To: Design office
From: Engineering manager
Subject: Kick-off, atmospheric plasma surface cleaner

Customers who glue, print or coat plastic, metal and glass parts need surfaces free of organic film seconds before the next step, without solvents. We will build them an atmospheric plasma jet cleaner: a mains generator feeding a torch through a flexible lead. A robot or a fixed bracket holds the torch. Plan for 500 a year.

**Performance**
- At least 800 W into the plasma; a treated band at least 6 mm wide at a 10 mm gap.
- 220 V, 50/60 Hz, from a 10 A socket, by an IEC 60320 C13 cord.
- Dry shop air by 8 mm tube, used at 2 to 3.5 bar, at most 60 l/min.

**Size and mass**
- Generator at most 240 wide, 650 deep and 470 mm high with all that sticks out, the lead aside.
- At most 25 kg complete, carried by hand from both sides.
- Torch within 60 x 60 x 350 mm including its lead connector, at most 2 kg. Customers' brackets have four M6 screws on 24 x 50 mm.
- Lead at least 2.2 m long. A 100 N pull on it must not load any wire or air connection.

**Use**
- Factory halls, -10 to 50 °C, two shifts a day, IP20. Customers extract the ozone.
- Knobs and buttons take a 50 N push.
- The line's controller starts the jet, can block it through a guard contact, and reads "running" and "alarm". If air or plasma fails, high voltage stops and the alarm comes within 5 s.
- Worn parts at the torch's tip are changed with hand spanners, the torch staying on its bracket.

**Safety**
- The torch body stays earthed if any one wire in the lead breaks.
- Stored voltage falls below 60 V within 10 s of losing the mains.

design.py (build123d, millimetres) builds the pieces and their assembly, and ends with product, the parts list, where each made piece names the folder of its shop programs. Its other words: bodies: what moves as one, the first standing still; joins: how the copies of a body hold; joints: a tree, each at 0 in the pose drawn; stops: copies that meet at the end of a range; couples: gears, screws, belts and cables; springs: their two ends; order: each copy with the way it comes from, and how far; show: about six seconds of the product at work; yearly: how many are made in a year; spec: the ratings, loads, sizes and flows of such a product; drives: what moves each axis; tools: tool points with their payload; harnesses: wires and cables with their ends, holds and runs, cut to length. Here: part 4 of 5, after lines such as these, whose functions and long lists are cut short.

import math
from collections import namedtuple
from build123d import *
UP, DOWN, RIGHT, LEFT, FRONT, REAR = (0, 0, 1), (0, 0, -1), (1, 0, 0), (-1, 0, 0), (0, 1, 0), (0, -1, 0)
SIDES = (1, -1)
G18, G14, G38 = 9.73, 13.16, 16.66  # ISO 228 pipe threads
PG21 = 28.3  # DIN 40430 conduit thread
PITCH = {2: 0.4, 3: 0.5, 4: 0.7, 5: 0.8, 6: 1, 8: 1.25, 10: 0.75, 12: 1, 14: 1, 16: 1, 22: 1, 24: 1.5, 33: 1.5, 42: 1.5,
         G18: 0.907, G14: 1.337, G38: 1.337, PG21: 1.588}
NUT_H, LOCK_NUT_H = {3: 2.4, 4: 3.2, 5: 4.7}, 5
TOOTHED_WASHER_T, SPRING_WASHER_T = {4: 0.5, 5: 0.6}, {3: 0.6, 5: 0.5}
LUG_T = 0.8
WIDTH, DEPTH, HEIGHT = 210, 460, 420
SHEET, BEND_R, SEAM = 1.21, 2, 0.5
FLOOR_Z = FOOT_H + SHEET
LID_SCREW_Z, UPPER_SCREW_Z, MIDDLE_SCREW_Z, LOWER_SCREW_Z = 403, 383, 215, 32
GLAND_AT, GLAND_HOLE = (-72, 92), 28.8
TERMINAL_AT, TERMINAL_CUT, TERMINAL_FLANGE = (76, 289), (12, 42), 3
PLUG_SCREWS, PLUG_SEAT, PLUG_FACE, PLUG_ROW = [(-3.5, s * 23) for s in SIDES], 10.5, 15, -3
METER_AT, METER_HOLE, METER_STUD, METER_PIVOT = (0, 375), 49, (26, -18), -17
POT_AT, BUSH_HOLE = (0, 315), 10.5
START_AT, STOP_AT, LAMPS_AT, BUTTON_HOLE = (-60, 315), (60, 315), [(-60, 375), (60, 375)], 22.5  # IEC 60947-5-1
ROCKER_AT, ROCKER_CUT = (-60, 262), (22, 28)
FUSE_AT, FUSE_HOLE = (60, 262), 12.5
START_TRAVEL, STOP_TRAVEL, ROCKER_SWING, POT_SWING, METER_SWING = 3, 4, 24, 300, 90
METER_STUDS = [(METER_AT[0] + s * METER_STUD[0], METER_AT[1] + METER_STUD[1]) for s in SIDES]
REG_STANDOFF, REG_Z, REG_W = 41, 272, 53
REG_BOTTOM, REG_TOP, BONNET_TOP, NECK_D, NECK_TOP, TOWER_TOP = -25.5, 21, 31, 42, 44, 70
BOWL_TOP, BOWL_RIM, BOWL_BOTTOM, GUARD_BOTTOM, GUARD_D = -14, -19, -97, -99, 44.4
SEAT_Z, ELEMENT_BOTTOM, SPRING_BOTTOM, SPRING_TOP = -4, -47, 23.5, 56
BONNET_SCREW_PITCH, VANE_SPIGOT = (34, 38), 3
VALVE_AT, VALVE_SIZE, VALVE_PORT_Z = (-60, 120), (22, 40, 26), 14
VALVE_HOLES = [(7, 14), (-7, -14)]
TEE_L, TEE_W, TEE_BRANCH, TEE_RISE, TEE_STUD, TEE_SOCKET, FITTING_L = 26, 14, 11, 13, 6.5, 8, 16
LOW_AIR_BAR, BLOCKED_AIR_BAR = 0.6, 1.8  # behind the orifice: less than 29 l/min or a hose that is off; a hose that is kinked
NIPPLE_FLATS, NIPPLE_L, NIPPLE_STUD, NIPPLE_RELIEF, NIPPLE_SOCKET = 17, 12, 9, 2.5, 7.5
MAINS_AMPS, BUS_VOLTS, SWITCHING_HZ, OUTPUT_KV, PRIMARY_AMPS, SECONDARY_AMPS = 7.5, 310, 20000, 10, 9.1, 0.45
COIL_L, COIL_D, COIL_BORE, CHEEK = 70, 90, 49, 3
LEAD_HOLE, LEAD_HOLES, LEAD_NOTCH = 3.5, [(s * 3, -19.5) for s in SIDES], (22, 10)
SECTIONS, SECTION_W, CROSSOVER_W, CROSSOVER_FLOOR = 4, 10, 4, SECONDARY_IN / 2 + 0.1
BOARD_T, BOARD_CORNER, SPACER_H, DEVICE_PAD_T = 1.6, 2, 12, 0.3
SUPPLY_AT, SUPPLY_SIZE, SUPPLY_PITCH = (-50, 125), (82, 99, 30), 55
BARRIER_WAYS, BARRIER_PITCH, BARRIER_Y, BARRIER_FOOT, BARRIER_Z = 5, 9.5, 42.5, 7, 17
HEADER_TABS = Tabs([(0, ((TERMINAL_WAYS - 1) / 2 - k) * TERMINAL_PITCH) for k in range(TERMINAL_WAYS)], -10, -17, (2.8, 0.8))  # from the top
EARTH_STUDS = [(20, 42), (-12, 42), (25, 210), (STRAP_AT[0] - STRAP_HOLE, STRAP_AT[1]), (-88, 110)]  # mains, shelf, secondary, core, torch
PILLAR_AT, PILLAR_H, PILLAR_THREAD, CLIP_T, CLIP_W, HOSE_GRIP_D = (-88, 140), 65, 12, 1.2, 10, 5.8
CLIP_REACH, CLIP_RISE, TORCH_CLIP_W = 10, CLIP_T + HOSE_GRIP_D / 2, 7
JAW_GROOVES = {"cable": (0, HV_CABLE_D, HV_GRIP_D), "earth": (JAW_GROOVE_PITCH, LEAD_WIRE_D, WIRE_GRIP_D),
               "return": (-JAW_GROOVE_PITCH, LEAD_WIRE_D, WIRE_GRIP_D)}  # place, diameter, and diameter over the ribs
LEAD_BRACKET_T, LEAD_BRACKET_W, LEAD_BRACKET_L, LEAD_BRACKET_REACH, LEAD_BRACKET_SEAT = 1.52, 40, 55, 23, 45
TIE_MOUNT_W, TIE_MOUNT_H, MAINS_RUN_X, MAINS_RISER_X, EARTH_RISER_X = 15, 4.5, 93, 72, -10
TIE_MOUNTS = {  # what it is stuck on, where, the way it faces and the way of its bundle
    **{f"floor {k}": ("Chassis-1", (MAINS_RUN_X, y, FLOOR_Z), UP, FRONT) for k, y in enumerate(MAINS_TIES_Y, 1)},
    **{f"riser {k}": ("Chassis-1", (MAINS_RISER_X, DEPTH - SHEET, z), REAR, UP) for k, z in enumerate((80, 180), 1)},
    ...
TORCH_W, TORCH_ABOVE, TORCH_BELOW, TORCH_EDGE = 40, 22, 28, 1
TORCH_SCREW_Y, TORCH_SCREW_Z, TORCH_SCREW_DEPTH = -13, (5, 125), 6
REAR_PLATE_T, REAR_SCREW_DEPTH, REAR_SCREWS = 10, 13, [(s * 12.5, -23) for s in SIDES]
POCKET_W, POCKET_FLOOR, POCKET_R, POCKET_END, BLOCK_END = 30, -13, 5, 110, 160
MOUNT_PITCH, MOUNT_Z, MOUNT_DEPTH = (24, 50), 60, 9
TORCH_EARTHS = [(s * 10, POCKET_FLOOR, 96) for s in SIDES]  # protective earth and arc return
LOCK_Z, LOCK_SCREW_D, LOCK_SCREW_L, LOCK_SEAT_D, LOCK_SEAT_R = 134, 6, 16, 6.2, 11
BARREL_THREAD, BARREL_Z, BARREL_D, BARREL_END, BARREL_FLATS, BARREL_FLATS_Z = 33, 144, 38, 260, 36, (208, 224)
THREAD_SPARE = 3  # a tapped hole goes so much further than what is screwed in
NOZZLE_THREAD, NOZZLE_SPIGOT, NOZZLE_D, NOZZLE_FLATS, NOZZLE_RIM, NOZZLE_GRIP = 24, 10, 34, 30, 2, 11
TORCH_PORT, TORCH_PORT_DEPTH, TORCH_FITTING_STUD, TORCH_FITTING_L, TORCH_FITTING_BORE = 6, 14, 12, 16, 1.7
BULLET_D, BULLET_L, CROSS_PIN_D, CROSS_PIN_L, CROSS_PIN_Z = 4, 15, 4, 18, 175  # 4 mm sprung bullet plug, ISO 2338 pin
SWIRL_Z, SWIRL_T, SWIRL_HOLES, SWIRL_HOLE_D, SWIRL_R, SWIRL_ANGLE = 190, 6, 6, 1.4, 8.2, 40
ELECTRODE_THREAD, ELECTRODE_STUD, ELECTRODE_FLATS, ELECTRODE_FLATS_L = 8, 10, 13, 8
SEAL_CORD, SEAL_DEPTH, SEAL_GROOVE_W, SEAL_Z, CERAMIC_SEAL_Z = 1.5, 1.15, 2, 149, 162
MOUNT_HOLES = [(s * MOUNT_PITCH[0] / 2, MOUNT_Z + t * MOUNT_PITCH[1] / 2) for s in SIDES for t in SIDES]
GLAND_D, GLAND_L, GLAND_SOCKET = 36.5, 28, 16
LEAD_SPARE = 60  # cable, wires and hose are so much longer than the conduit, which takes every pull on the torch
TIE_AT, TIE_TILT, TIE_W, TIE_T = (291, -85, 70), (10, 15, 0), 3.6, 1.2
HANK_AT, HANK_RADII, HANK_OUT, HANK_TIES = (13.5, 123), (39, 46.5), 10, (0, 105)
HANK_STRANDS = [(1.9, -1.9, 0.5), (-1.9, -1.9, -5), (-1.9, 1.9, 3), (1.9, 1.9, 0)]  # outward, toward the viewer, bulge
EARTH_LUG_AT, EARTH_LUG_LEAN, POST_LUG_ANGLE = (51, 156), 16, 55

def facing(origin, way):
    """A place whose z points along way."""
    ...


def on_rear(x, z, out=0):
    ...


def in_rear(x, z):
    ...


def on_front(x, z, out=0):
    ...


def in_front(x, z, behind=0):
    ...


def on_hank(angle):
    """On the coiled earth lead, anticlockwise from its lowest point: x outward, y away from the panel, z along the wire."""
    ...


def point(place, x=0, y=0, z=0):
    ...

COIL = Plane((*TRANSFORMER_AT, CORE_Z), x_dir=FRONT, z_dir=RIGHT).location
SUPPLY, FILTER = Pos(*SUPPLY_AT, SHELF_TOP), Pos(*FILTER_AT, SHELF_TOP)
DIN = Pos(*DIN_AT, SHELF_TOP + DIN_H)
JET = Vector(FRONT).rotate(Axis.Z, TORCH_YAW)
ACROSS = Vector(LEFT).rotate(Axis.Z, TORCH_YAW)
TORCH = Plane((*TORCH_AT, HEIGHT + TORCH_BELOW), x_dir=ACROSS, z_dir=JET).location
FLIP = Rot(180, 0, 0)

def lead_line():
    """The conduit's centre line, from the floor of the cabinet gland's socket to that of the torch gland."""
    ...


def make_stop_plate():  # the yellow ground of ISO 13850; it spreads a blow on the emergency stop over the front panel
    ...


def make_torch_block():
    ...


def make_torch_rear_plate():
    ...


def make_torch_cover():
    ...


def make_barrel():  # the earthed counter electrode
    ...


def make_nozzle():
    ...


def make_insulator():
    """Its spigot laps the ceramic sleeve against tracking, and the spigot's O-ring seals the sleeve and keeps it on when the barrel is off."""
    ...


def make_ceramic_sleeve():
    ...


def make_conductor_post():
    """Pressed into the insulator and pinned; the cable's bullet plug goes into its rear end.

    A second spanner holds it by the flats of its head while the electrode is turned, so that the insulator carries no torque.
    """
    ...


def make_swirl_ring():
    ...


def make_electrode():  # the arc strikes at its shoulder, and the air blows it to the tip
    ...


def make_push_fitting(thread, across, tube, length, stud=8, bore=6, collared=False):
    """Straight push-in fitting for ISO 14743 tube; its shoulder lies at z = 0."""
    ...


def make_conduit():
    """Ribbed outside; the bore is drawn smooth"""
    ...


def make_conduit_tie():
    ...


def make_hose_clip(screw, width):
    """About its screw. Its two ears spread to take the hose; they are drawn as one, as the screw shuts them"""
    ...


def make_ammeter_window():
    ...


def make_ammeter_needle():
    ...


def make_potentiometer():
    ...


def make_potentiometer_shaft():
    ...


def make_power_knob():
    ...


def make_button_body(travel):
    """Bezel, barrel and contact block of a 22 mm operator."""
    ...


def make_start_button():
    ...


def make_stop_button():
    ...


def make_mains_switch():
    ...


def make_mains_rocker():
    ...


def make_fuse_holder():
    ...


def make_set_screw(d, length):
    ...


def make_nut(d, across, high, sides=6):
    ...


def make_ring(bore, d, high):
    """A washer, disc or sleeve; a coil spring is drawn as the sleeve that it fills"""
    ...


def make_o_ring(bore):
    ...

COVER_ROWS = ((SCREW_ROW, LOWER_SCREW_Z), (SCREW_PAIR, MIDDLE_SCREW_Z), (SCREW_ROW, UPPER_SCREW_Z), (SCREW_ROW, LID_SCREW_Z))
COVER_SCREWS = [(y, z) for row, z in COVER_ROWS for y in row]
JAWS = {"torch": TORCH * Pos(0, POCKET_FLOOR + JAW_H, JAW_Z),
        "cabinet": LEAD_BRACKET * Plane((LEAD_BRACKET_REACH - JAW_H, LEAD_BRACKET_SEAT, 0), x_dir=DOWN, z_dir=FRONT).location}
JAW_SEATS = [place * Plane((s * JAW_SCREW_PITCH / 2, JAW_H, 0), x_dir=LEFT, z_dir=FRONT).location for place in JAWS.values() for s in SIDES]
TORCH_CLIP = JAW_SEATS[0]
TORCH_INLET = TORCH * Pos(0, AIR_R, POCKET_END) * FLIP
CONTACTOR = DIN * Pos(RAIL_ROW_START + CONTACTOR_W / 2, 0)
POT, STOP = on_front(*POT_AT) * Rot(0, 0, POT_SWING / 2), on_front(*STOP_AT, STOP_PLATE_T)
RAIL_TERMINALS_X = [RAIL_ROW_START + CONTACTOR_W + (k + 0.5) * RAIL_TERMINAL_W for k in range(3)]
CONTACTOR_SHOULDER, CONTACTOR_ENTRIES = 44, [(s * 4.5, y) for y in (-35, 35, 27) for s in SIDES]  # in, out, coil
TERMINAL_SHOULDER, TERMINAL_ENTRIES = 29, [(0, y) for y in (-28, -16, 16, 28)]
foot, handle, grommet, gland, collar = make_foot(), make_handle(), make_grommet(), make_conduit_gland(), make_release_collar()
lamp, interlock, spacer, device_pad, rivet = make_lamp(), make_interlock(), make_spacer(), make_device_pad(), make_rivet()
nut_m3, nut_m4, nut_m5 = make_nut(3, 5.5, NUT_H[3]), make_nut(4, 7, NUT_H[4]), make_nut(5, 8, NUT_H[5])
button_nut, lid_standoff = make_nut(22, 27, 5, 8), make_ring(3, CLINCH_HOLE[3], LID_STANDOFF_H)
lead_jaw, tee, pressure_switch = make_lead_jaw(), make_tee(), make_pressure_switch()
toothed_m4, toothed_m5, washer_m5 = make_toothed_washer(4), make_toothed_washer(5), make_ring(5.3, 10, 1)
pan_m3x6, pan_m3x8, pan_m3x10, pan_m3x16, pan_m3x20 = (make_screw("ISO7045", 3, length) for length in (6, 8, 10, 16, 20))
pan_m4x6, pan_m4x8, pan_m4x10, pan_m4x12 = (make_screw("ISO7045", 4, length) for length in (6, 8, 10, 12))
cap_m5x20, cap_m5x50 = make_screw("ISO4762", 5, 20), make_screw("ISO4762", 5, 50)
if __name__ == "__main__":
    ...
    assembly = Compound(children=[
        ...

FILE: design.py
        on_front(*METER_AT) * make_ammeter_window(),  # Ammeter window-1
        on_front(*METER_AT) * Location((0, METER_PIVOT, 0), 90 + METER_SWING / 2) * make_ammeter_needle(),  # Ammeter needle-1
        *[in_front(*at) * nut_m3 for at in METER_STUDS],  # Ammeter nut
        on_front(*LAMPS_AT[0]) * lamp,  # Run lamp-1
        on_front(*LAMPS_AT[1]) * lamp,  # Alarm lamp-1
        on_front(*POT_AT) * make_nut(10, 14, 2.5),  # Bush nut-1
        on_front(*POT_AT) * make_potentiometer(),  # Potentiometer-1
        POT * make_potentiometer_shaft(),  # Potentiometer shaft-1
        POT * make_power_knob(),  # Power knob-1
        on_front(*START_AT) * make_button_body(START_TRAVEL),  # Start switch-1
        on_front(*START_AT) * make_start_button(),  # Start button-1
        on_front(*STOP_AT) * make_stop_plate(),  # Stop plate-1
        STOP * make_button_body(STOP_TRAVEL),  # Stop switch-1
        STOP * make_stop_button(),  # Stop button-1
        *[in_front(*at) * button_nut for at in (START_AT, STOP_AT, *LAMPS_AT)],  # Button nut
        on_front(*ROCKER_AT) * make_mains_switch(),  # Mains switch-1
        on_front(*ROCKER_AT) * Rot(ROCKER_SWING / 2, 0, 0) * make_mains_rocker(),  # Mains rocker-1
        on_front(*FUSE_AT) * make_fuse_holder(),  # Fuse holder-1
        in_front(*FUSE_AT) * make_nut(12, 15, 3),  # Fuse nut-1

        on_rear(*GLAND_AT) * gland,  # Conduit gland-1
        in_rear(*GLAND_AT) * Pos(0, 0, LEAD_BRACKET_T) * make_nut(PG21, 35, 6),  # Gland nut-1
        make_conduit(),  # Conduit-1
        Location(TIE_AT, TIE_TILT) * make_conduit_tie(),  # Conduit tie-1
        TORCH * FLIP * gland,  # Conduit gland-2
        TORCH * make_torch_block(),  # Torch block-1
        TORCH * make_torch_rear_plate(),  # Torch rear plate-1
        *[TORCH * Pos(*at) * FLIP * cap_m5x20 for at in REAR_SCREWS],  # Rear plate screw
        TORCH * make_torch_cover(),  # Torch cover-1
        *[TORCH * facing((s * TORCH_W / 2, TORCH_SCREW_Y, z), (s, 0, 0)) * pan_m3x6 for s in SIDES for z in TORCH_SCREW_Z],  # Torch screw
        *[TORCH * facing(at, FRONT) * toothed_m4 for at in TORCH_EARTHS],  # Torch earth washer
        *[TORCH * facing(at, FRONT) * Pos(0, 0, LUG_T + TOOTHED_WASHER_T[4]) * pan_m4x8 for at in TORCH_EARTHS],  # Torch earth screw
        *[place * Rot(0, 0, turn) * lead_jaw for place in JAWS.values() for turn in (180, 0)],  # Lead jaw
        TORCH_CLIP * make_hose_clip(3, TORCH_CLIP_W),  # Torch hose clip-1
        *[seat * pan_m3x20 for seat in (TORCH_CLIP * Pos(0, 0, 2 * CLIP_T), *JAW_SEATS[1:])],  # Jaw screw
        TORCH * make_insulator(),  # Insulator-1
        TORCH * facing((0, -LOCK_SEAT_R - LOCK_SCREW_L, LOCK_Z), REAR) * make_set_screw(LOCK_SCREW_D, LOCK_SCREW_L),  # Lock screw-1
        TORCH_INLET * make_push_fitting(TORCH_PORT, 9, 6, TORCH_FITTING_L, TORCH_FITTING_STUD, TORCH_FITTING_BORE),  # Torch fitting-1
        TORCH * Pos(0, 0, SEAL_Z) * make_o_ring(25.5),  # Barrel seal-1
        TORCH * Pos(0, 0, CERAMIC_SEAL_Z) * make_o_ring(18.5),  # Ceramic seal-1
        TORCH * make_conductor_post(),  # Conductor post-1
        TORCH * facing((CROSS_PIN_L / 2, 0, CROSS_PIN_Z), LEFT) * make_ring(0, CROSS_PIN_D, CROSS_PIN_L),  # Cross pin-1
        TORCH * Pos(0, 0, SWIRL_Z + SWIRL_T / 2) * make_swirl_ring(),  # Swirl ring-1
        TORCH * Pos(0, 0, SWIRL_Z + SWIRL_T) * make_electrode(),  # Electrode-1
        TORCH * make_ceramic_sleeve(),  # Ceramic sleeve-1
        TORCH * make_barrel(),  # Barrel-1
        TORCH * make_nozzle(),  # Nozzle-1
    ])


# ---------------------------------------------------------------- product

def thread(d, start, end, male=False):
    """From start to end, each a point or a height on the z axis."""
    start, end = ([0, 0, v] if isinstance(v, (int, float)) else list(v) for v in (start, end))
    return {"male": male, "d": d, "pitch": PITCH[d], "from": start, "to": end}


def made(name, material, finish, *threads):
    return {name: {"folder": name.lower().replace(" ", "_"), "material": material, "finish": finish, **({"threads": threads} if threads else {})}}


def bought(name, material, finish, grams, *threads, **more):
    return {"bought": name, "material": material, "finish": finish, "grams": grams, **({"threads": threads} if threads else {}), **more}


def copies(name, count, first=1):
    return [f"{name}-{k}" for k in range(first, first + count)]


def one(*names):
    return [f"{name}-1" for name in names]


def put(what, way=None, travel=30, **more):
    what = [what] if isinstance(what, str) else what
    return {"put": what, **({"from": list(way), "travel": travel} if way else {}), **more}


def joint(name, kind, place, axis, span=None, on="frame", **more):
    return {"name": name, "type": kind, "on": on, "moves": name, "at": point(place), "axis": axis, **({"range": span} if span else {}), **more}


BLACK, BLACK_PLASTIC, CHAMPAGNE, LAMINATE, YELLOW_TAPE = "#26262a paint", "black plastic", "#c9c7b6 paint", "#b5a648 plastic", "#d9c23c plastic"
REGULATOR = "air filter-regulator G3/8, 0.5 to 8.5 bar, 5 micron, with locking knob and bowl guard"
PRESSURE_GAUGE = "pressure gauge 40 mm, 0 to 10 bar, G1/8 rear entry"
PORT_FITTING = "push-in fitting G3/8 for 8 mm tube"
UNION = "push-in bulkhead union M16x1 for 8 mm tube"
SOLENOID = "solenoid valve 2/2 normally closed, G1/4, 2.5 mm seat, 24 V 4.8 W"
FAN = "fan 120 x 38 with brushless hub motor, 24 V 7 W"
FAN_FILTER = "fan filter guard 120 with foam mat and snap-on cover"
AUXILIARY_SUPPLY = "enclosed power supply 230 V to 24 V 50 W"
MAINS_FILTER = "mains filter 250 V 10 A"
MAINS_CHOKE = "line choke EI 66, 5 mH, 250 V 8 A, with feet and tabs"
INTERLOCK = "cover interlock switch, plunger with 6 mm travel, 1 make contact after 2 mm, 24 V"
AMMETER = "panel ammeter 64 x 56, 0 to 10 A AC"
POTENTIOMETER = "potentiometer 10 k 2 W, M10 bush, 6 mm flatted shaft"
START_SWITCH = "latching push button 22 mm, 1 make contact, 24 V"
STOP_SWITCH = "emergency stop button 22 mm, latching, 1 break contact"
MAINS_SWITCH = "rocker switch two-pole 250 V 16 A, snap-in 22 x 28"
CONTROL_TERMINAL = "through-wall pluggable terminal block 5.08, 8 ways, with flanged plug"

PIECES = {
    **made("Chassis", "steel DC01", BLACK), **made("Top rail", "steel DC01", BLACK), **made("Shelf rail", "steel DC01", BLACK),
    **made("Lid", "steel DC01", BLACK), **made("Side cover", "steel DC01", BLACK), **made("Cover rib", "steel DC01", BLACK),
    **made("Shelf", "galvanised steel DX51D", "zinc steel"), **made("Sink bracket", "galvanised steel DX51D", "zinc steel"),
    **made("Serial plate", "aluminium 5052-H32", "aluminium"), **made("Regulator bracket", "mild steel S235", "nickel"),
    **made("Nut plate", "steel DC01", BLACK), **made("Lead bracket", "steel DC01", BLACK), **made("Stop plate", "steel DC01", "yellow paint"),
    **made("Torch block", "aluminium 6061-T6", "aluminium", thread(BARREL_THREAD, BLOCK_END, BARREL_Z - THREAD_SPARE),
           *[thread(6, (x, -TORCH_BELOW, z), (x, MOUNT_DEPTH - TORCH_BELOW, z)) for x, z in MOUNT_HOLES]),
    **made("Torch rear plate", "aluminium 6061-T6", "aluminium"), **made("Torch cover", "stainless steel 304", "stainless steel"),
    **made("Barrel", "stainless steel 304", "stainless steel", thread(BARREL_THREAD, BARREL_Z, BLOCK_END - 3, True),
           thread(NOZZLE_THREAD, BARREL_END, BARREL_END - NOZZLE_SPIGOT - 1)),
    **made("Nozzle", "stainless steel 304", "stainless steel", thread(NOZZLE_THREAD, BARREL_END - NOZZLE_SPIGOT, BARREL_END - 2.5, True)),
    **made("Insulator", "PTFE", "white plastic"), **made("Ceramic sleeve", "ceramic Al2O3", "white ceramic"),
    **made("Conductor post", "copper ETP", "copper", thread(ELECTRODE_THREAD, SWIRL_Z + SWIRL_T + ELECTRODE_STUD, SWIRL_Z + SWIRL_T - 2, True)),
    **made("Swirl ring", "brass C360", "brass"), **made("Electrode", "copper CuCr1Zr", "copper", thread(ELECTRODE_THREAD, 0, ELECTRODE_STUD + 2)),
    **made("Primary bobbin", "phenolic laminate", "brown plastic"), **made("Secondary bobbin", "phenolic laminate", "brown plastic"),
    **made("Primary winding", "copper winding", "copper"), **made("Secondary winding", "copper winding", "copper"),
    **made("Coil post", "brass C360", "brass"), **made("Coil casting", "cast epoxy", "#c2a845 plastic"),
    **made("Core saddle", "G10 laminate", LAMINATE), **made("Core clamp", "G10 laminate", LAMINATE), **made("Core pad", "rubber EPDM", "black rubber"),
    **made("Primary wrap", "insulation winding", YELLOW_TAPE), **made("Core tape", "insulation winding", YELLOW_TAPE),
    **made("Leg tape", "insulation winding", YELLOW_TAPE),
    **made("Sense winding", "copper winding", "white plastic"), **made("Core strap", "copper ETP", "tin"),
    **made("Post cap", "silicone", "#b5412e rubber"), **made("Lead jaw", "PBT-GF30 V0", "white plastic"),
    **made("Metering nipple", "brass C360", "brass", thread(G14, -NIPPLE_STUD, -NIPPLE_RELIEF, True), thread(G18, NIPPLE_L, NIPPLE_L - NIPPLE_SOCKET)),
    **made("Choke winding", "copper winding", "copper"), **made("Choke disc", "phenolic laminate", "brown plastic"),
    **made("Heat sink", "aluminium 6063-T6", "aluminium"),
    **made("Power board", "FR4", "green plastic"), **made("Control board", "FR4", "green plastic"),

    # Bonnet screws, plug screws and the nuts of the panel units come with their units, but are listed apart
    "Regulator body": bought(REGULATOR, "aluminium A380", CHAMPAGNE, 215, thread(14, BOWL_TOP, BOWL_TOP + 5),
                             thread(G18, (0, -REG_W / 2, 0), (0, 8 - REG_W / 2, 0)),
                             *[thread(G38, (s * REG_W / 2, 0, 0), (s * (REG_W / 2 - 9), 0, 0)) for s in SIDES],
                             *[thread(4, point(at, z=REG_TOP), point(at, z=REG_TOP - 9)) for at in GridLocations(*BONNET_SCREW_PITCH, 2, 2)]),
    "Regulator plate": bought(REGULATOR, "aluminium", "aluminium", 0.1),
    "Regulator bonnet": bought(REGULATOR, "acetal (POM)", BLACK_PLASTIC, 50, thread(NECK_D, NECK_TOP, BONNET_TOP, True)),
    "Regulator knob": bought(REGULATOR, "acetal (POM)", BLACK_PLASTIC, 20),
    "Adjusting screw": bought(REGULATOR, "steel", "zinc steel", 16, thread(8, TOWER_TOP - 8, SPRING_TOP - 14, True)),
    "Adjusting nut": bought(REGULATOR, "steel", "zinc steel", 14, thread(8, 0, 6)),
    "Main spring": bought(REGULATOR, "spring steel", "steel", 14), "Poppet spring": bought(REGULATOR, "stainless steel 304", "stainless steel", 0.2),
    "Diaphragm": bought(REGULATOR, "rubber NBR", "black rubber", 6), "Poppet": bought(REGULATOR, "brass", "brass", 3),
    "Vane ring": bought(REGULATOR, "acetal (POM)", "white plastic", 4, thread(14, BOWL_TOP, BOWL_TOP + VANE_SPIGOT, True),
                        thread(4, BOWL_RIM - 3, BOWL_RIM + 3)),
    "Baffle": bought(REGULATOR, "acetal (POM)", BLACK_PLASTIC, 4, thread(4, BOWL_RIM - 3, BOWL_RIM + 2, True)),
    "Filter element": bought(REGULATOR, "sintered HDPE", "white plastic", 4),
    "Bowl": bought(REGULATOR, "PC", "clear", 22, thread(8, BOWL_BOTTOM, BOWL_BOTTOM + 1.5)),
    "Bowl seal": bought(REGULATOR, "rubber NBR", "black rubber", 1),
    "Bowl guard": bought(REGULATOR, "aluminium A380", CHAMPAGNE, 55), "Bowl latch": bought(REGULATOR, "acetal (POM)", BLACK_PLASTIC, 2),
    "Drain": bought(REGULATOR, "brass", "brass", 12, thread(8, BOWL_BOTTOM, BOWL_BOTTOM + 1.5, True)),
    "Ring nut": bought("panel ring nut M42x1.5", "acetal (POM)", BLACK_PLASTIC, 5, thread(NECK_D, 0, 7)),
    "Gauge case": bought(PRESSURE_GAUGE, "brass", "chrome", 50, thread(G18, 0, -7, True)),
    "Gauge dial": bought(PRESSURE_GAUGE, "aluminium", "white paint", 2), "Gauge glass": bought(PRESSURE_GAUGE, "acrylic", "clear", 1),
    "Gauge needle": bought(PRESSURE_GAUGE, "aluminium", "black paint", 0.2),
    "Regulator fitting": bought(PORT_FITTING, "brass", "nickel", 20, thread(G38, 0, -8, True)),
    "Fitting collar": bought(PORT_FITTING, "acetal (POM)", BLACK_PLASTIC, 0.5),
    "Bulkhead union": bought(UNION, "brass", "nickel", 38, thread(16, 0, -16, True)),
    "Union collar": bought(UNION, "acetal (POM)", BLACK_PLASTIC, 0.5),
    "Union nut": bought("bulkhead nut M16x1", "brass", "nickel", 4, thread(16, 0, 4)),
    "Valve body": bought(SOLENOID, "aluminium", "aluminium", 50, *[thread(4, (*at, 0), (*at, 6.5)) for at in VALVE_HOLES],
                         *[thread(G14, (0, s * VALVE_SIZE[1] / 2, VALVE_PORT_Z), (0, s * (VALVE_SIZE[1] / 2 - 10), VALVE_PORT_Z)) for s in SIDES]),
    "Valve coil": bought(SOLENOID, "PBT-GF30", BLACK_PLASTIC, 80), "Valve plunger": bought(SOLENOID, "stainless steel 430", "stainless steel", 10),
    "Valve spring": bought(SOLENOID, "stainless steel 304", "stainless steel", 0.3),
    "Valve fitting": bought("push-in fitting G1/4 for 8 mm tube", "brass", "nickel", 16, thread(G14, 0, -8, True)),
    "Hose elbow": bought("push-in swivel elbow G1/8 for 6 mm tube", "brass", "nickel", 18, thread(G18, 0, -6, True)),
    "Torch fitting": bought(f"push-in fitting M6 for 6 mm tube, {TORCH_FITTING_BORE} mm bore, all plastic", "PVDF", "white plastic", 2,
                            thread(TORCH_PORT, 0, -TORCH_FITTING_STUD, True)),
    "Tee": bought("street tee G1/8", "brass", "brass", 48, thread(G18, (0, 0, 0), (0, -TEE_STUD, 0), True),
                  thread(G18, (0, TEE_L, 0), (0, TEE_L - TEE_SOCKET, 0)), thread(G18, (0, TEE_BRANCH, TEE_RISE), (0, TEE_BRANCH, TEE_RISE - TEE_SOCKET))),
    "Pressure switch": bought(f"pressure switch G1/8, closes at {LOW_AIR_BAR} bar, 24 V", "brass", "brass", 60, thread(G18, 0, -7, True)),
    "Blockage switch": bought(f"pressure switch G1/8, opens at {BLOCKED_AIR_BAR} bar, 24 V", "brass", "brass", 60, thread(G18, 0, -7, True)),

    "Conduit": bought("corrugated conduit hose 28.5 x 23, 2.5 m", "PA6", "#2b2b2e plastic", 230, flexible=True),
    "Conduit gland": bought("push-in conduit gland PG21 for 28.5 conduit", "PA6", BLACK_PLASTIC, 18, thread(PG21, 0, -10, True)),
    "Gland nut": bought("gland locknut PG21", "PA6", BLACK_PLASTIC, 3, thread(PG21, 0, 6)),
    "Conduit tie": bought("cable tie 3.6 x 250", "PA6", "white plastic", 1, flexible=True),
    "Hank tie": bought("cable tie 2.5 x 100", "PA6", "white plastic", 0.2, flexible=True),
    "Earth lug": bought("crimp ring lug M5 for 2.5 mm2", "copper", "tin", 1),
    "Foot": bought("rubber foot 22 x 20 for M4, with moulded-in washer", "rubber NR", "black rubber", 7),
    "Handle": bought("screw-on pocket handle 132 x 46, for four M4", "ABS", BLACK_PLASTIC, 28),
    "Grommet": bought("grommet 25 x 19", "rubber CR", "black rubber", 2),
    "Tie mount": bought("self-adhesive cable tie mount 15 x 15", "PA6", "white plastic", 0.5),
    "Lead pillar": bought("insulating hexagon pillar M4 x 65, female-female", "PA6-GF30", "white plastic", 7,
                          thread(4, 0, PILLAR_THREAD), thread(4, PILLAR_H, PILLAR_H - PILLAR_THREAD)),
    "Hose clip": bought("P-clip for a 6 mm hose, M4", "PA6", "white plastic", 0.6),
    "Torch hose clip": bought("P-clip for a 6 mm hose, M3", "PA6", "white plastic", 0.4),
    "Oval label": bought("self-adhesive label 19 x 13", "PET", "#e8dcb8 plastic", 0.05),
    "Round label": bought("self-adhesive label 20.5 round", "PET", "#d5d7e0 plastic", 0.07),
    "Earth cap": bought("knurled terminal nut M5", "brass", BLACK_PLASTIC, 4, thread(5, 0, 8)),
    "Mains inlet": bought("mains inlet IEC 60320 C14 with EMC filter, 250 V 10 A, screw flange", "PA6 V0", BLACK_PLASTIC, 40),
    "Terminal header": bought(CONTROL_TERMINAL, "PA6 V0", "#6fb47a plastic", 12,
                              *[thread(2, (*at, TERMINAL_FLANGE), (*at, 0)) for at in PLUG_SCREWS]),
    "Terminal plug": bought(CONTROL_TERMINAL, "PA6 V0", "#6fb47a plastic", 15),

    "Core half": bought("ferrite core half EC120", "ferrite MnZn", "dark grey ceramic", 480),
    "Choke core": bought("sendust powder ring core 78 x 49 x 32, permeability 60", "powder core iron", "black paint", 480),
    "IGBT": bought("IGBT with freewheel diode 650 V 40 A TO-247, 9 W", "epoxy moulding compound", BLACK_PLASTIC, 6),
    "IGBT pad": bought("insulating thermal pad TO-247", "silicone", "grey rubber", 0.4),
    "Rectifier": bought("bridge rectifier GBJ2510, 1000 V 25 A, 9 W", "epoxy moulding compound", BLACK_PLASTIC, 7),
    "Thermostat": bought("disc thermostat, opens at 75 C", "aluminium", "aluminium", 5),
    "Spacer": bought("hexagon spacer M3 x 12, male-female", "brass", "brass", 2, thread(3, 0, -5.5, True), thread(3, SPACER_H, SPACER_H - 7)),
    "Fan frame": bought(FAN, "PBT-GF30 V0", BLACK_PLASTIC, 210), "Fan rotor": bought(FAN, "PBT-GF30 V0", BLACK_PLASTIC, 90),
    "Fan guard": bought(FAN_FILTER, "ABS", BLACK_PLASTIC, 40), "Mat cover": bought(FAN_FILTER, "ABS", BLACK_PLASTIC, 22),
    "Fan mat": bought(FAN_FILTER, "foam", "dark grey foam", 2), "Finger grille": bought("wire finger guard for a 120 fan", "steel", "nickel", 28),
    "Auxiliary supply": bought(AUXILIARY_SUPPLY, "aluminium", "aluminium", 215,
                               *[thread(3, (0, s * SUPPLY_PITCH / 2, 0), (0, s * SUPPLY_PITCH / 2, 6)) for s in SIDES]),
    "Barrier strip": bought(AUXILIARY_SUPPLY, "PBT-GF30 V0", BLACK_PLASTIC, 15),
    "Barrier cover": bought("snap-on cover for a five-way barrier strip 9.5", "PC V0", "clear", 1),
    "Line choke core": bought(MAINS_CHOKE, "electrical steel M400-50A", "zinc steel", 760),
    "Line choke coil": bought(MAINS_CHOKE, "copper winding", YELLOW_TAPE, 190),
    "Mains filter": bought(MAINS_FILTER, "steel", "nickel", 216), "Filter bushing": bought(MAINS_FILTER, "PBT-GF30 V0", BLACK_PLASTIC, 1),
    "DIN rail": bought("DIN rail 35 x 7.5, 90 long", "steel", "zinc steel", 33),
    "Contactor": bought("modular contactor two-pole 250 V 20 A, coil 24 V 2 W", "PA6 V0", "light grey plastic", 130),
    "Rail terminal": bought("four-wire spring terminal 2.5 mm2", "PA6 V0", "grey plastic", 12),
    "Earth terminal": bought("four-wire earth terminal 2.5 mm2", "PA6 V0", "#9ab52e plastic", 18),
    "End clamp": bought("snap-on end clamp for DIN rail", "PA6 V0", "grey plastic", 6),
    "Interlock switch": bought(INTERLOCK, "PBT-GF30 V0", BLACK_PLASTIC, 13), "Interlock plunger": bought(INTERLOCK, "acetal (POM)", "white plastic", 1),
    "Ammeter case": bought(AMMETER, "ABS", "white plastic", 70,
                           *[thread(3, (s * METER_STUD[0], METER_STUD[1], 0), (s * METER_STUD[0], METER_STUD[1], -10), True) for s in SIDES]),
    "Ammeter window": bought(AMMETER, "acrylic", "clear", 8), "Ammeter needle": bought(AMMETER, "aluminium", "black paint", 0.1),
    "Run lamp": bought("pilot light 22 mm, green LED, 24 V 0.4 W", "PC", "green plastic", 14, thread(22, 0, -18, True)),
    "Alarm lamp": bought("pilot light 22 mm, red LED, 24 V 0.4 W", "PC", "red plastic", 14, thread(22, 0, -18, True)),
    "Potentiometer": bought(POTENTIOMETER, "steel", "zinc steel", 24, thread(10, -SHEET, 7, True)),
    "Potentiometer shaft": bought(POTENTIOMETER, "brass", "nickel", 6),
    "Power knob": bought("push-on knob 30 mm for a 6 mm flatted shaft", "ABS", BLACK_PLASTIC, 8),
    "Start switch": bought(START_SWITCH, "stainless steel 304", "stainless steel", 28, thread(22, 0, -18, True)),
    "Start button": bought(START_SWITCH, "PC", "green plastic", 3),
    "Stop switch": bought(STOP_SWITCH, "PA6", "yellow plastic", 25, thread(22, 0, -18, True)),
    "Stop button": bought(STOP_SWITCH, "PC", "red plastic", 12),
    "Bush nut": bought("panel nut M10x0.75", "brass", "nickel", 1.5, thread(10, 0, 2.5)),
    "Button nut": bought("panel ring nut M22x1", "PA6", BLACK_PLASTIC, 2, thread(22, 0, 5)),
    "Mains switch": bought(MAINS_SWITCH, "PA6 V0", BLACK_PLASTIC, 12), "Mains rocker": bought(MAINS_SWITCH, "PC", "red plastic", 3),
    "Fuse holder": bought("panel fuse holder M12 with time-lag fuse 5 x 20, 250 V 10 A", "bakelite", BLACK_PLASTIC, 7, thread(12, 0, -12, True)),
    "Fuse nut": bought("panel nut M12x1", "PA6", BLACK_PLASTIC, 0.5, thread(12, 0, 3)),

    "Cover screw": bought("wafer head socket screw M4x6", "steel", "blackened steel", 0.9, thread(4, 0, -6, True)),  # earths the cover at a bare seat
    "Handle screw": bought("wafer head socket screw M4x8", "steel", "blackened steel", 1, thread(4, 0, -8, True)),
    **{name: bought("toothed lock washer DIN 6797 A 4.3", "spring steel", "zinc steel", 0.1) for name in ("Earth washer", "Torch earth washer")},
    "Earth post washer": bought("toothed lock washer DIN 6797 A 5.3", "spring steel", "zinc steel", 0.2),
    "Post washer": bought("curved washer DIN 137 A 5", "phosphor bronze", "brass", 0.25),  # drawn flat, as it lies once tightened
    "Device washer": bought("conical washer DIN 6796 3", "spring steel", "zinc steel", 0.15),  # drawn flat, as it lies once tightened
    **{name: bought("self-locking nut DIN 985 M4", "steel", "zinc steel", 1, thread(4, 0, LOCK_NUT_H)) for name in ("Sink nut", "Fan nut", "Line choke nut")},
    "Post nut": {"bought": "ISO4032 M5", "material": "brass", "finish": "brass"},
    "Rear plate screw": {"bought": "ISO4762 M5x20", "finish": "stainless steel"},
    "Cross pin": {"bought": f"ISO2338 {CROSS_PIN_D}x{CROSS_PIN_L}", "material": "stainless steel 304", "finish": "stainless steel"},
    "Barrel seal": {"bought": "ORING 25.5x1.5", "material": "rubber FKM"}, "Ceramic seal": {"bought": "ORING 18.5x1.5", "material": "rubber FKM"},
    **{name: {"bought": standard} for standard, names in {
        "CLINCH M3": ["Socket nut", "Interlock nut", "Jaw nut"], "CLINCH M4": ["Cover nut", "Handle nut", "Foot nut", "Bracket nut", "Shelf nut", "Deck nut"],
        "STUD M4x12": ["Earth stud", "Sink stud", "Line choke stud"], "STANDOFF M3x10": ["Standoff"], "STANDOFF M3x18": ["Interlock standoff"],
        "RIVET 2x2": ["Plate rivet"], "ISO7045 M3x6": ["Torch screw", "Thermostat screw", "Power board screw", "Control board screw", "Supply screw"],
        "ISO7045 M2x10": ["Plug screw"], "ISO7045 M3x8": ["Socket screw"], "ISO7045 M3x10": ["Device screw"], "ISO7045 M3x16": ["Interlock screw"],
        "ISO7045 M4x6": ["Valve screw"], "ISO7045 M4x8": ["Deck screw", "Torch earth screw"], "ISO7045 M4x12": ["Pillar screw"],
        "ISO7045 M4x10": ["Foot screw", "Sink screw", "Bonnet screw", "Bracket screw"], "ISO4762 M4x50": ["Fan screw"],
        "ISO7045 M5x12": ["Earth post"], "ISO7380 M4x8": ["Shelf screw"], "ISO7380 M5x12": ["Saddle screw"],
        "ISO4762 M5x50": ["Clamp screw"], "ISO4762 M5x60": ["Choke screw"], "ISO7045 M3x20": ["Jaw screw"], "ISO4026 M6x16": ["Lock screw"],
        "ISO4032 M3": ["Ammeter nut"], "ISO4032 M4": ["Earth nut"],
        "ISO4035 M5": ["Earth post nut"], "ISO7040 M5": ["Choke nut"],
        "ISO7089 M5": ["Clamp washer", "Choke washer"]}.items() for name in names},
}


def unit(name):
    """The copies that make up one bought unit."""
    return one(*[piece for piece, entry in PIECES.items() if entry.get("bought") == name])

def cover_fixings(name, side, *heights):
    """Those copies of a cover nut or screw that lie on one side, at these heights."""
    first = SIDES.index(side) * len(COVER_SCREWS) + 1
    return [f"{name}-{first + k}" for k, (_, z) in enumerate(COVER_SCREWS) if z in heights]


def tie_mounts(on, up):
    """The tie mounts that are stuck on copies of one piece and face one way."""
    return [f"Tie mount-{k}" for k, (copy, _, way, _) in enumerate(TIE_MOUNTS.values(), 1) if copy.startswith(on) and way == up]


def joined(names, other, how):
    return [[name, other, how] for name in names]


JOINS = [
    *joined(copies("Top rail", 2) + copies("Shelf rail", 2), "Chassis-1", "weld"),  # TIG butt welds, dressed flush
    *[join for k, s in enumerate(SIDES, 1) for join in (
        *joined(cover_fixings("Cover nut", s, LOWER_SCREW_Z), "Chassis-1", "press"),
        *joined(cover_fixings("Cover nut", s, MIDDLE_SCREW_Z) + copies("Shelf nut", 2, 2 * k - 1), f"Shelf rail-{k}", "press"),
        *joined(cover_fixings("Cover nut", s, UPPER_SCREW_Z, LID_SCREW_Z), f"Top rail-{k}", "press"),
        *joined(copies("Handle nut", 4, 4 * k - 3), f"Cover rib-{k}", "press"), [f"Cover rib-{k}", f"Side cover-{k}", "weld"])],  # spot welds
    *[[f"Tie mount-{k}", on, "glue"] for k, (on, *_) in enumerate(TIE_MOUNTS.values(), 1)],
    *joined(copies("Foot nut", 4) + copies("Socket nut", 4) + copies("Earth stud", 5) + copies("Sink stud", 4), "Chassis-1", "press"),
    *joined(copies("Bracket nut", 2), "Nut plate-1", "press"), ["Nut plate-1", "Chassis-1", "weld"],  # spot welds
    *joined(copies("Jaw nut", 2), "Lead bracket-1", "press"), ["Lead bracket-1", "Chassis-1", "weld"],  # spot welds
    *joined(copies("Deck nut", 4) + copies("Interlock nut", 4) + copies("Standoff", 6) + copies("Line choke stud", 2), "Shelf-1", "press"),
    *joined(copies("Interlock standoff", 2), "Top rail-1", "press"), *joined(one("Insulator", "Cross pin"), "Conductor post-1", "press"),
    *joined(one("Oval label", "Round label"), "Chassis-1", "glue"), ["Regulator plate-1", "Regulator body-1", "glue"],
    ["Mains switch-1", "Chassis-1", "snap"], ["Mat cover-1", "Fan guard-1", "snap"], ["Barrier cover-1", "Barrier strip-1", "snap"],
    ["Power knob-1", "Potentiometer shaft-1", "press"],  # pushed on by hand: a spring in the knob bears on the flat
    *joined(one("Contactor", "Earth terminal") + copies("Rail terminal", 2) + copies("End clamp", 2), "DIN rail-1", "snap"),
    *joined(copies("IGBT", 4) + one("Rectifier"), "Power board-1", "solder"),
    ["Primary winding-1", "Primary bobbin-1", "glue"], ["Primary bobbin-1", "Coil casting-1", "glue"],
    *joined(copies("Secondary winding", SECTIONS), "Secondary bobbin-1", "glue"),
    ["Coil post-1", "Secondary winding-1", "solder"], ["Coil post-2", f"Secondary winding-{SECTIONS}", "solder"],
    *[["Coil casting-1", insert, "overmould"]
      for insert in one("Secondary bobbin") + copies("Secondary winding", SECTIONS) + copies("Coil post", 2)],
    ["Core half-1", "Core half-2", "glue"], *[[f"Leg tape-{k}", on, "glue"] for k in (1, 2) for on in (f"Core half-{k}", "Primary bobbin-1")],
    ["Primary wrap-1", "Primary winding-1", "glue"], *joined(copies("Core half", 2) + one("Core strap"), "Core tape-1", "glue"),
    ["Sense winding-1", "Core half-1", "glue"],
    *joined(one("Coil casting", "Coil post"), "Post cap-1", "press"),  # the cap is stretched on by hand
    ["Choke winding-1", "Choke core-1", "glue"], *[[f"Core pad-{k}", f"Core clamp-{k}", "glue"] for k in (1, 2)],
    *[[f"Fitting collar-{k}", f"Regulator fitting-{k}", "snap"] for k in (1, 2)], ["Union collar-1", "Bulkhead union-1", "snap"],
    ["Gauge glass-1", "Gauge case-1", "crimp"], ["Ammeter window-1", "Ammeter case-1", "glue"],
    *joined(copies("Conduit gland", 2), "Conduit-1", "snap"), ["Conduit tie-1", "Conduit-1", "tie"],
    ["Torch block-1", "Lid-1", "rests"],
]

BEHIND_PANEL, FROM_THE_RIGHT = [[0, -80, 0], [0, 0, 140]], [[0, 0, 45], [150, 0, 0]]

# The clinch parts go into each piece before it is welded, and frame and covers are coated before anything else is fitted
# Screws in the handles, the transformer's saddles and the torch take threadlocker; electrode, barrel and nozzle take anti-seize.
# The electrode is tightened to 3 N m against a second spanner on the flats of the conductor post.
ORDER = [
    put("Chassis-1"),
    *[put([f"Top rail-{k}", f"Shelf rail-{k}"], (s, 0, 0), 40) for k, s in enumerate(SIDES, 1)],
    *[put(cover_fixings("Cover nut", s, *[z for _, z in COVER_ROWS]), path=[[-s * 30, 0, 0], [0, 0, HEIGHT]]) for s in SIDES],
    *[put(copies("Shelf nut", 2, 2 * k - 1), path=[[0, 0, -40], [s * 40, 0, 0]]) for k, s in enumerate(SIDES, 1)],
    put("Nut plate-1", FRONT), put(copies("Foot nut", 4), UP, 10), put(copies("Socket nut", 4) + copies("Bracket nut", 2), FRONT, 10),
    put("Lead bracket-1", FRONT), put(copies("Jaw nut", 2) + copies("Interlock standoff", 2), RIGHT),
    put(copies("Earth stud", 5) + copies("Sink stud", 4), DOWN),
    put(copies("Foot", 4), DOWN), put(copies("Foot screw", 4), DOWN),
    put(one("Serial plate", "Oval label", "Round label"), REAR), put(copies("Plate rivet", 2), REAR),
    put("Mains inlet-1", REAR), put(unit(CONTROL_TERMINAL), REAR), put(copies("Socket screw", 4) + copies("Plug screw", 2), REAR),
    *[put(name, path=[[0, 30, 0], [0, 0, HEIGHT]]) for name in one("Earth post washer", "Earth post")], put("Earth post nut-1", REAR),
    put("Bulkhead union-1", REAR), put("Union collar-1", REAR), put("Union nut-1", FRONT),
    put(tie_mounts("Chassis", UP), path=FROM_THE_RIGHT),
    *[put(tie_mounts("Chassis", way), path=[[0, s * 30, 0], [0, 0, HEIGHT]]) for s, way in zip(SIDES, (FRONT, REAR))],
    put(tie_mounts("Shelf rail", RIGHT), path=[[10, 0, 0], [0, 0, -40], [-60, 0, 0]]),
    put(unit(FAN), REAR), put("Fan guard-1", FRONT), put(copies("Fan screw", 4), FRONT, 60),
    put("Finger grille-1", REAR), put(copies("Fan nut", 4), REAR), put("Fan mat-1", FRONT), put("Mat cover-1", FRONT),

    {"group": "valve train", "steps": [
        put(unit(SOLENOID)), put("Valve fitting-1", REAR), put("Metering nipple-1", FRONT), put("Tee-1", FRONT), put("Tee-2", FRONT),
        put("Hose elbow-1", FRONT), put(one("Pressure switch", "Blockage switch"), UP, 60)]},  # the pipe threads are made up with sealant
    put("@valve train", path=[[0, 0, 30], [-120, 0, 0]]), put(copies("Valve screw", 2), DOWN),
    put("Lead pillar-1", UP), put("Pillar screw-1", DOWN), put("Earth washer-1", UP), put("Earth nut-1", UP),

    {"group": "primary", "steps": [put("Primary bobbin-1"), *[put(name, in_place="wound") for name in one("Primary winding", "Primary wrap")]]},
    *[{"group": f"core {k}", "steps": [put(f"Core half-{k}"), put(f"Leg tape-{k}", in_place="wound")]} for k in (1, 2)],
    {"group": "transformer", "steps": [
        put("Secondary bobbin-1"), put(copies("Secondary winding", SECTIONS), in_place="wound"), put(copies("Coil post", 2), UP),
        put("Coil casting-1", in_place="poured"), put("@primary", RIGHT, 80), put("@core 1", RIGHT, 60), put("@core 2", LEFT, 60),
        put("Core strap-1", LEFT), *[put(name, in_place="wound") for name in one("Core tape", "Sense winding")],
        put(copies("Core saddle", 2), DOWN, 50), put(copies("Core pad", 2), UP, 70), put(copies("Core clamp", 2), UP, 70),
        put(copies("Clamp washer", 4), UP, 60), put(copies("Clamp screw", 4), UP, 100),
        put(tie_mounts("Core saddle", LEFT), path=[[-10, 0, 0], [0, 40, 0]]), put(tie_mounts("Core clamp", UP), UP, 60)]},
    put("@transformer", path=[[0, 0, 25], [WIDTH, 0, 0]]), put(copies("Saddle screw", 4), DOWN),
    put(copies("Post nut", 2), UP), put(copies("Earth washer", 2, 3), UP), put(copies("Earth nut", 2, 3), UP),

    {"group": "power stage", "steps": [
        put("Heat sink-1"), *[step for k, s in enumerate(SIDES, 1) for step in (
            put(f"Sink bracket-{k}", (s, 0, 0)), put(copies("Sink screw", 2, 2 * k - 1), (s, 0, 0)))],
        put(copies("IGBT pad", 4) + copies("Spacer", 4) + one("Rectifier", "Thermostat"), UP), put(copies("IGBT", 4), UP), put(copies("Device washer", 5), UP),
        put(copies("Device screw", 5) + copies("Thermostat screw", 2), UP), put("Power board-1", UP), put(copies("Power board screw", 4), UP)]},
    put("@power stage", path=[[0, 0, 25], [WIDTH, 0, 0]]),
    *[put(copies("Sink nut", 2, 2 * k - 1), path=[[0, 0, 30], [s * 50, 0, 0]]) for k, s in enumerate(SIDES, 1)],

    put(unit(AMMETER), FRONT, 50), put(copies("Ammeter nut", 2), path=BEHIND_PANEL),
    put(one("Run lamp", "Alarm lamp", "Fuse holder"), FRONT, 40),
    put(copies("Button nut", 2, 3) + one("Fuse nut"), REAR, 40),
    put(unit(POTENTIOMETER), path=BEHIND_PANEL), put("Bush nut-1", FRONT), put("Power knob-1", FRONT),
    put(unit(START_SWITCH), FRONT, 50), put("Stop plate-1", FRONT), put(unit(STOP_SWITCH), FRONT, 50),
    put(copies("Button nut", 2), REAR, 45), put(unit(MAINS_SWITCH), FRONT),

    {"group": "choke", "steps": [put("Choke core-1"), put("Choke winding-1", in_place="wound")]},
    {"group": "shelf", "steps": [
        put("Shelf-1"), put(copies("Deck nut", 4) + copies("Interlock nut", 4) + copies("Standoff", 6), DOWN), put(copies("Grommet", 2), UP),
        put(copies("Line choke stud", 2), UP), put(unit(MAINS_CHOKE), DOWN), put(copies("Line choke nut", 2), DOWN, 70),
        put("Choke screw-1", UP, 70), put("Choke disc-1", DOWN, 70), put("@choke", DOWN, 70), put("Choke disc-2", DOWN),
        put("Choke washer-1", DOWN), put("Choke nut-1", DOWN),
        put(unit(AUXILIARY_SUPPLY), UP), put(one("Mains filter") + copies("Filter bushing", 4), UP),
        put(one("DIN rail", "Control board"), UP), *[put([f"Interlock switch-{k}", f"Interlock plunger-{k}"], UP) for k in (1, 2)],
        put(copies("Supply screw", 2), DOWN), put(copies("Deck screw", 4) + copies("Interlock screw", 4) + copies("Control board screw", 6), UP),
        *[put(name, UP, 50) for name in ("Contactor-1", *copies("Rail terminal", 2), "Earth terminal-1")], put(copies("End clamp", 2), UP, 70),
        put(tie_mounts("Shelf", UP) + tie_mounts("Auxiliary supply", RIGHT), UP, 80),
        put([mount for way in (LEFT, RIGHT, UP) for mount in tie_mounts("Mains filter", way)], UP, 80), put(tie_mounts("Shelf", DOWN), DOWN, 70)]},
    put("@shelf", path=[[0, 0, 65], [240, 0, 0]]),
    *[put(copies("Shelf screw", 2, 2 * k - 1), path=[[0, 0, 30], [s * 40, 0, 0]]) for k, s in enumerate(SIDES, 1)],
    *[put(name, path=FROM_THE_RIGHT) for name in ("Earth washer-2", "Earth nut-2")], put("Barrier cover-1", UP),
    put(["Interlock switch-3", "Interlock plunger-3"], path=[[-20, 0, 0], [0, 0, 60]]), put(copies("Interlock screw", 2, 5), path=[[-30, 0, 0], [0, 0, 60]]),

    put("Regulator bracket-1", REAR), put(copies("Bracket screw", 2), REAR),
    {"group": "regulator", "steps": [
        put(unit(REGULATOR)), put(copies("Bonnet screw", 4), UP, 70), put(unit(PRESSURE_GAUGE), REAR),
        *[put(f"{name}-{k}", (s, 0, 0)) for name in ("Regulator fitting", "Fitting collar") for k, s in enumerate(SIDES, 1)]]},
    put("@regulator", path=[[0, 0, -60], [0, -120, 0]]), put("Ring nut-1", UP, 60),

    put("Lid-1", UP, 40), *[put(cover_fixings("Cover screw", s, LID_SCREW_Z), (s, 0, 0)) for s in SIDES],
    {"group": "insert", "steps": [
        put("Insulator-1"), put("Conductor post-1", JET, 40), put("Cross pin-1", ACROSS), put(one("Barrel seal", "Ceramic seal"), JET, 60),
        put("Torch fitting-1", -JET), put("Swirl ring-1", JET), put("Electrode-1", JET)]},
    {"group": "torch", "steps": [
        put("Torch block-1"), put(one("Lead jaw") + copies("Torch earth washer", 2), UP, 50), put("@insert", JET, 90), put("Lock screw-1", DOWN),
        put("Ceramic sleeve-1", JET, 80), put("Barrel-1", JET, 90), put("Nozzle-1", JET)]},
    {"group": "lead", "steps": [put("Conduit-1"), put("Conduit gland-1", FRONT), put("Conduit gland-2", JET), put("Torch rear plate-1", JET)]},
    put("@lead", REAR, 120), put("Gland nut-1", path=[[0, 25, 0], [-60, 0, 0]]), put("Lead jaw-3", LEFT, 70),
    put("@torch", UP, 60), put(copies("Rear plate screw", 2), -JET),
    put(copies("Torch earth screw", 2), UP, 50), put("Lead jaw-2", UP), put("Torch hose clip-1", UP), put(copies("Jaw screw", 2), UP, 50),
    put("Lead jaw-4", LEFT, 60), put(copies("Jaw screw", 2, 3), LEFT, 70),
    *[put(name, path=FROM_THE_RIGHT) for name in copies("Post washer", 2) + copies("Post nut", 2, 3) + one("Post cap")],
    *[put(name, path=[[0, 0, 30], [-50, 0, 0]]) for name in ("Earth washer-5", "Earth nut-5", "Hose clip-1", "Pillar screw-2")],
    put("Earth lug-1", path=[[0, 0, 12], [0, -20, 0], [0, 0, 300]]), put(one("Conduit tie") + copies("Hank tie", 2), in_place="tied"),
    put("Earth cap-1", path=[[0, -20, 0], [-20, 0, -30], [-150, 0, 0]]),
    put("Torch cover-1", UP, 60), put(copies("Torch screw", 2), ACROSS), put(copies("Torch screw", 2, 3), -ACROSS),
    *[step for k, s in enumerate(SIDES, 1) for step in (
        {"group": f"cover {k}", "steps": [
            put(f"Cover rib-{k}"), put(copies("Handle nut", 4, 4 * k - 3), (-s, 0, 0)), put(f"Side cover-{k}", (s, 0, 0)),
            put(f"Handle-{k}", (s, 0, 0)), put(copies("Handle screw", 4, 4 * k - 3), (s, 0, 0))]},
        put(f"@cover {k}", (s, 0, 0)),
        put(cover_fixings("Cover screw", s, LOWER_SCREW_Z, MIDDLE_SCREW_Z, UPPER_SCREW_Z), (s, 0, 0), 10))],
]


def end(on, by, at, out, **more):
    return {"on": on, "by": by, "at": at, "out": list(out), **more}


def air_tube(name, size, d, start, way, finish):
    return {"name": name, "ends": {"in": start, "out": finish}, "runs": [["in", *way, "out"]],
            "cables": [{"kind": f"clear PU hose {size}", "d": d, "from": "in", "to": "out"}]}


def earth_hank():
    """The spare length of the earth lead: a square bundle between its two ties, fanned out on the far side."""
    steps, points = 24, []
    for turn, (strand, following) in enumerate(zip(HANK_STRANDS, [*HANK_STRANDS[1:], None])):
        for k in range(steps):
            angle = 360 * k / steps
            free = max(angle - HANK_TIES[1], 0) / (360 - HANK_TIES[1])
            if free and not following:
                break
            wide, out = (a + (b - a) * free for a, b in zip(strand[:2], following or strand))
            points.append(point(on_hank(angle), wide + strand[2] * math.sin(math.pi * free), out))
    return points


def lead_points():
    line = lead_line()
    return [point(Pos(line @ (k / 80))) for k in range(81)]


def row_end(on, by, spots, out, **more):
    """Single wire ends side by side; the pins count from 1."""
    middle = [round(sum(values) / len(spots), 3) for values in zip(*spots)]
    return end(on, by, middle, out, pins={str(pin): spot for pin, spot in enumerate(spots, 1)}, **more)


def tab_end(on, kind, place, row, out, ways=slice(None)):
    """Receptacles pushed on tabs, straight ("spade") or at right angles ("flag"), or wires soldered to their tips."""
    by, z = (kind, row.tip) if kind == "solder" else (f"{kind} {max(row.size)}", (row.root + row.tip) / 2)
    return row_end(on, by, [point(place, *at, z) for at in row.places[ways]], out)


def contactor_end(pair):
    return row_end("Contactor-1", "ferrule", [point(CONTACTOR, *at, CONTACTOR_SHOULDER) for at in CONTACTOR_ENTRIES[2 * pair:2 * pair + 2]], UP)


def rail_end(pole, entry):
    """Live, neutral and earth are poles 0, 1 and 2."""
    return end((*copies("Rail terminal", 2), "Earth terminal-1")[pole], "ferrule",
               point(DIN * Pos(RAIL_TERMINALS_X[pole], 0), *TERMINAL_ENTRIES[entry], TERMINAL_SHOULDER), UP)


def supply_end(*ways):
    """From the left: live, neutral, earth, minus, plus."""
    screws = [point(SUPPLY, (way - BARRIER_WAYS // 2) * BARRIER_PITCH, BARRIER_Y, BARRIER_Z) for way in ways]
    return row_end("Barrier strip-1", "fork", screws, FRONT, row=UP)


def stud_end(k, out):
    return end(f"Earth stud-{k}", "ring M4", [*EARTH_STUDS[k - 1], FLOOR_Z], out, row=UP)


def socket(board, ref):
    return {"board": f"{board} board-1", "ref": ref}


def ties(d, *names, aside=0):
    """Cable ties round a bundle of diameter d, on these mounts."""
    return {name: {"tie": f"Tie mount-{k}", "at": point(Plane(at, x_dir=along, z_dir=up).location, 0, aside, TIE_MOUNT_H + d / 2), "along": along}
            for k, (name, (_, at, up, along)) in enumerate(TIE_MOUNTS.items(), 1) if name in names}


def jaw_holds(side, copy, along):
    """One hold for each groove of the jaws in the cabinet or in the torch."""
    return {f"{side} {line}": {"by": copy, "at": point(JAWS[side], x), "along": list(along)} for line, (x, *_) in JAW_GROOVES.items()}


def primary_tail(name, pin, net, to_tie, to_board):
    """One end of the primary: out through the bobbin's cheek, under the yoke and up to its terminal."""
    return {"name": name, "after": "Sink nut-4",
            "ends": {"coil": end("Primary winding-1", "lead", point(COIL, *LEAD_HOLES[pin - 1], CHEEK - COIL_L / 2), LEFT), "board": socket("Power", "J3")},
            "holds": ties(3, "left saddle", aside=SIDES[pin - 1] * 1.6),
            "runs": [{"via": ["coil", *to_tie, "left saddle"], "dressed": True}, ["left saddle", *to_board, "board"]],
            "wires": [[net, "coil.1", f"board.{pin}", f"{COIL_TAIL} red", PRIMARY_AMPS]]}


def plug_link(name, way, net, amps):
    """A wire loop from one way of the control plug to the next; the user's own contact takes its place."""
    ends = {side: end("Terminal plug-1", "ferrule", point(on_rear(*TERMINAL_AT), PLUG_ROW, y, PLUG_FACE), REAR)
            for side, (_, y) in zip(("feed", "back"), HEADER_TABS.places[way - 1:])}
    return {"name": name, "after": "Plug screw-2", "ends": ends, "runs": [["feed", 35, "back"]],
            "wires": [[f"{net}_FEED>{net}", "feed.1", "back.1", "AWG22 black", amps]]}


def mains_pair(stage, start, finish):
    return [[f"L_{stage}", f"{start}.1", f"{finish}.1", LIVE, MAINS_AMPS], [f"N_{stage}", f"{start}.2", f"{finish}.2", NEUTRAL, MAINS_AMPS]]


def straight_through(start, finish, amps, *cores, first=1):
    """Signal wires, given as net and colour, from pin first onward to pin 1 onward."""
    return [[net, f"{start}.{first + k}", f"{finish}.{1 + k}", f"AWG22 {colour}", amps] for k, (net, colour) in enumerate(cores)]


LUG_WAY = Vector(RIGHT).rotate(Axis.Y, -POST_LUG_ANGLE)
LIVE, NEUTRAL, EARTH, COIL_TAIL = "1.5 mm2 brown", "1.5 mm2 blue", "1.5 mm2 green-yellow", "1.5 mm2 silicone 600 V"
SHELF_IN = "Shelf screw-4"
FORK_DEPTH = 5  # cable, wires and hose part inside the glands
LEAD_CUT = round(lead_line().length) + 2 * (GLAND_L - GLAND_SOCKET - FORK_DEPTH) + LEAD_SPARE
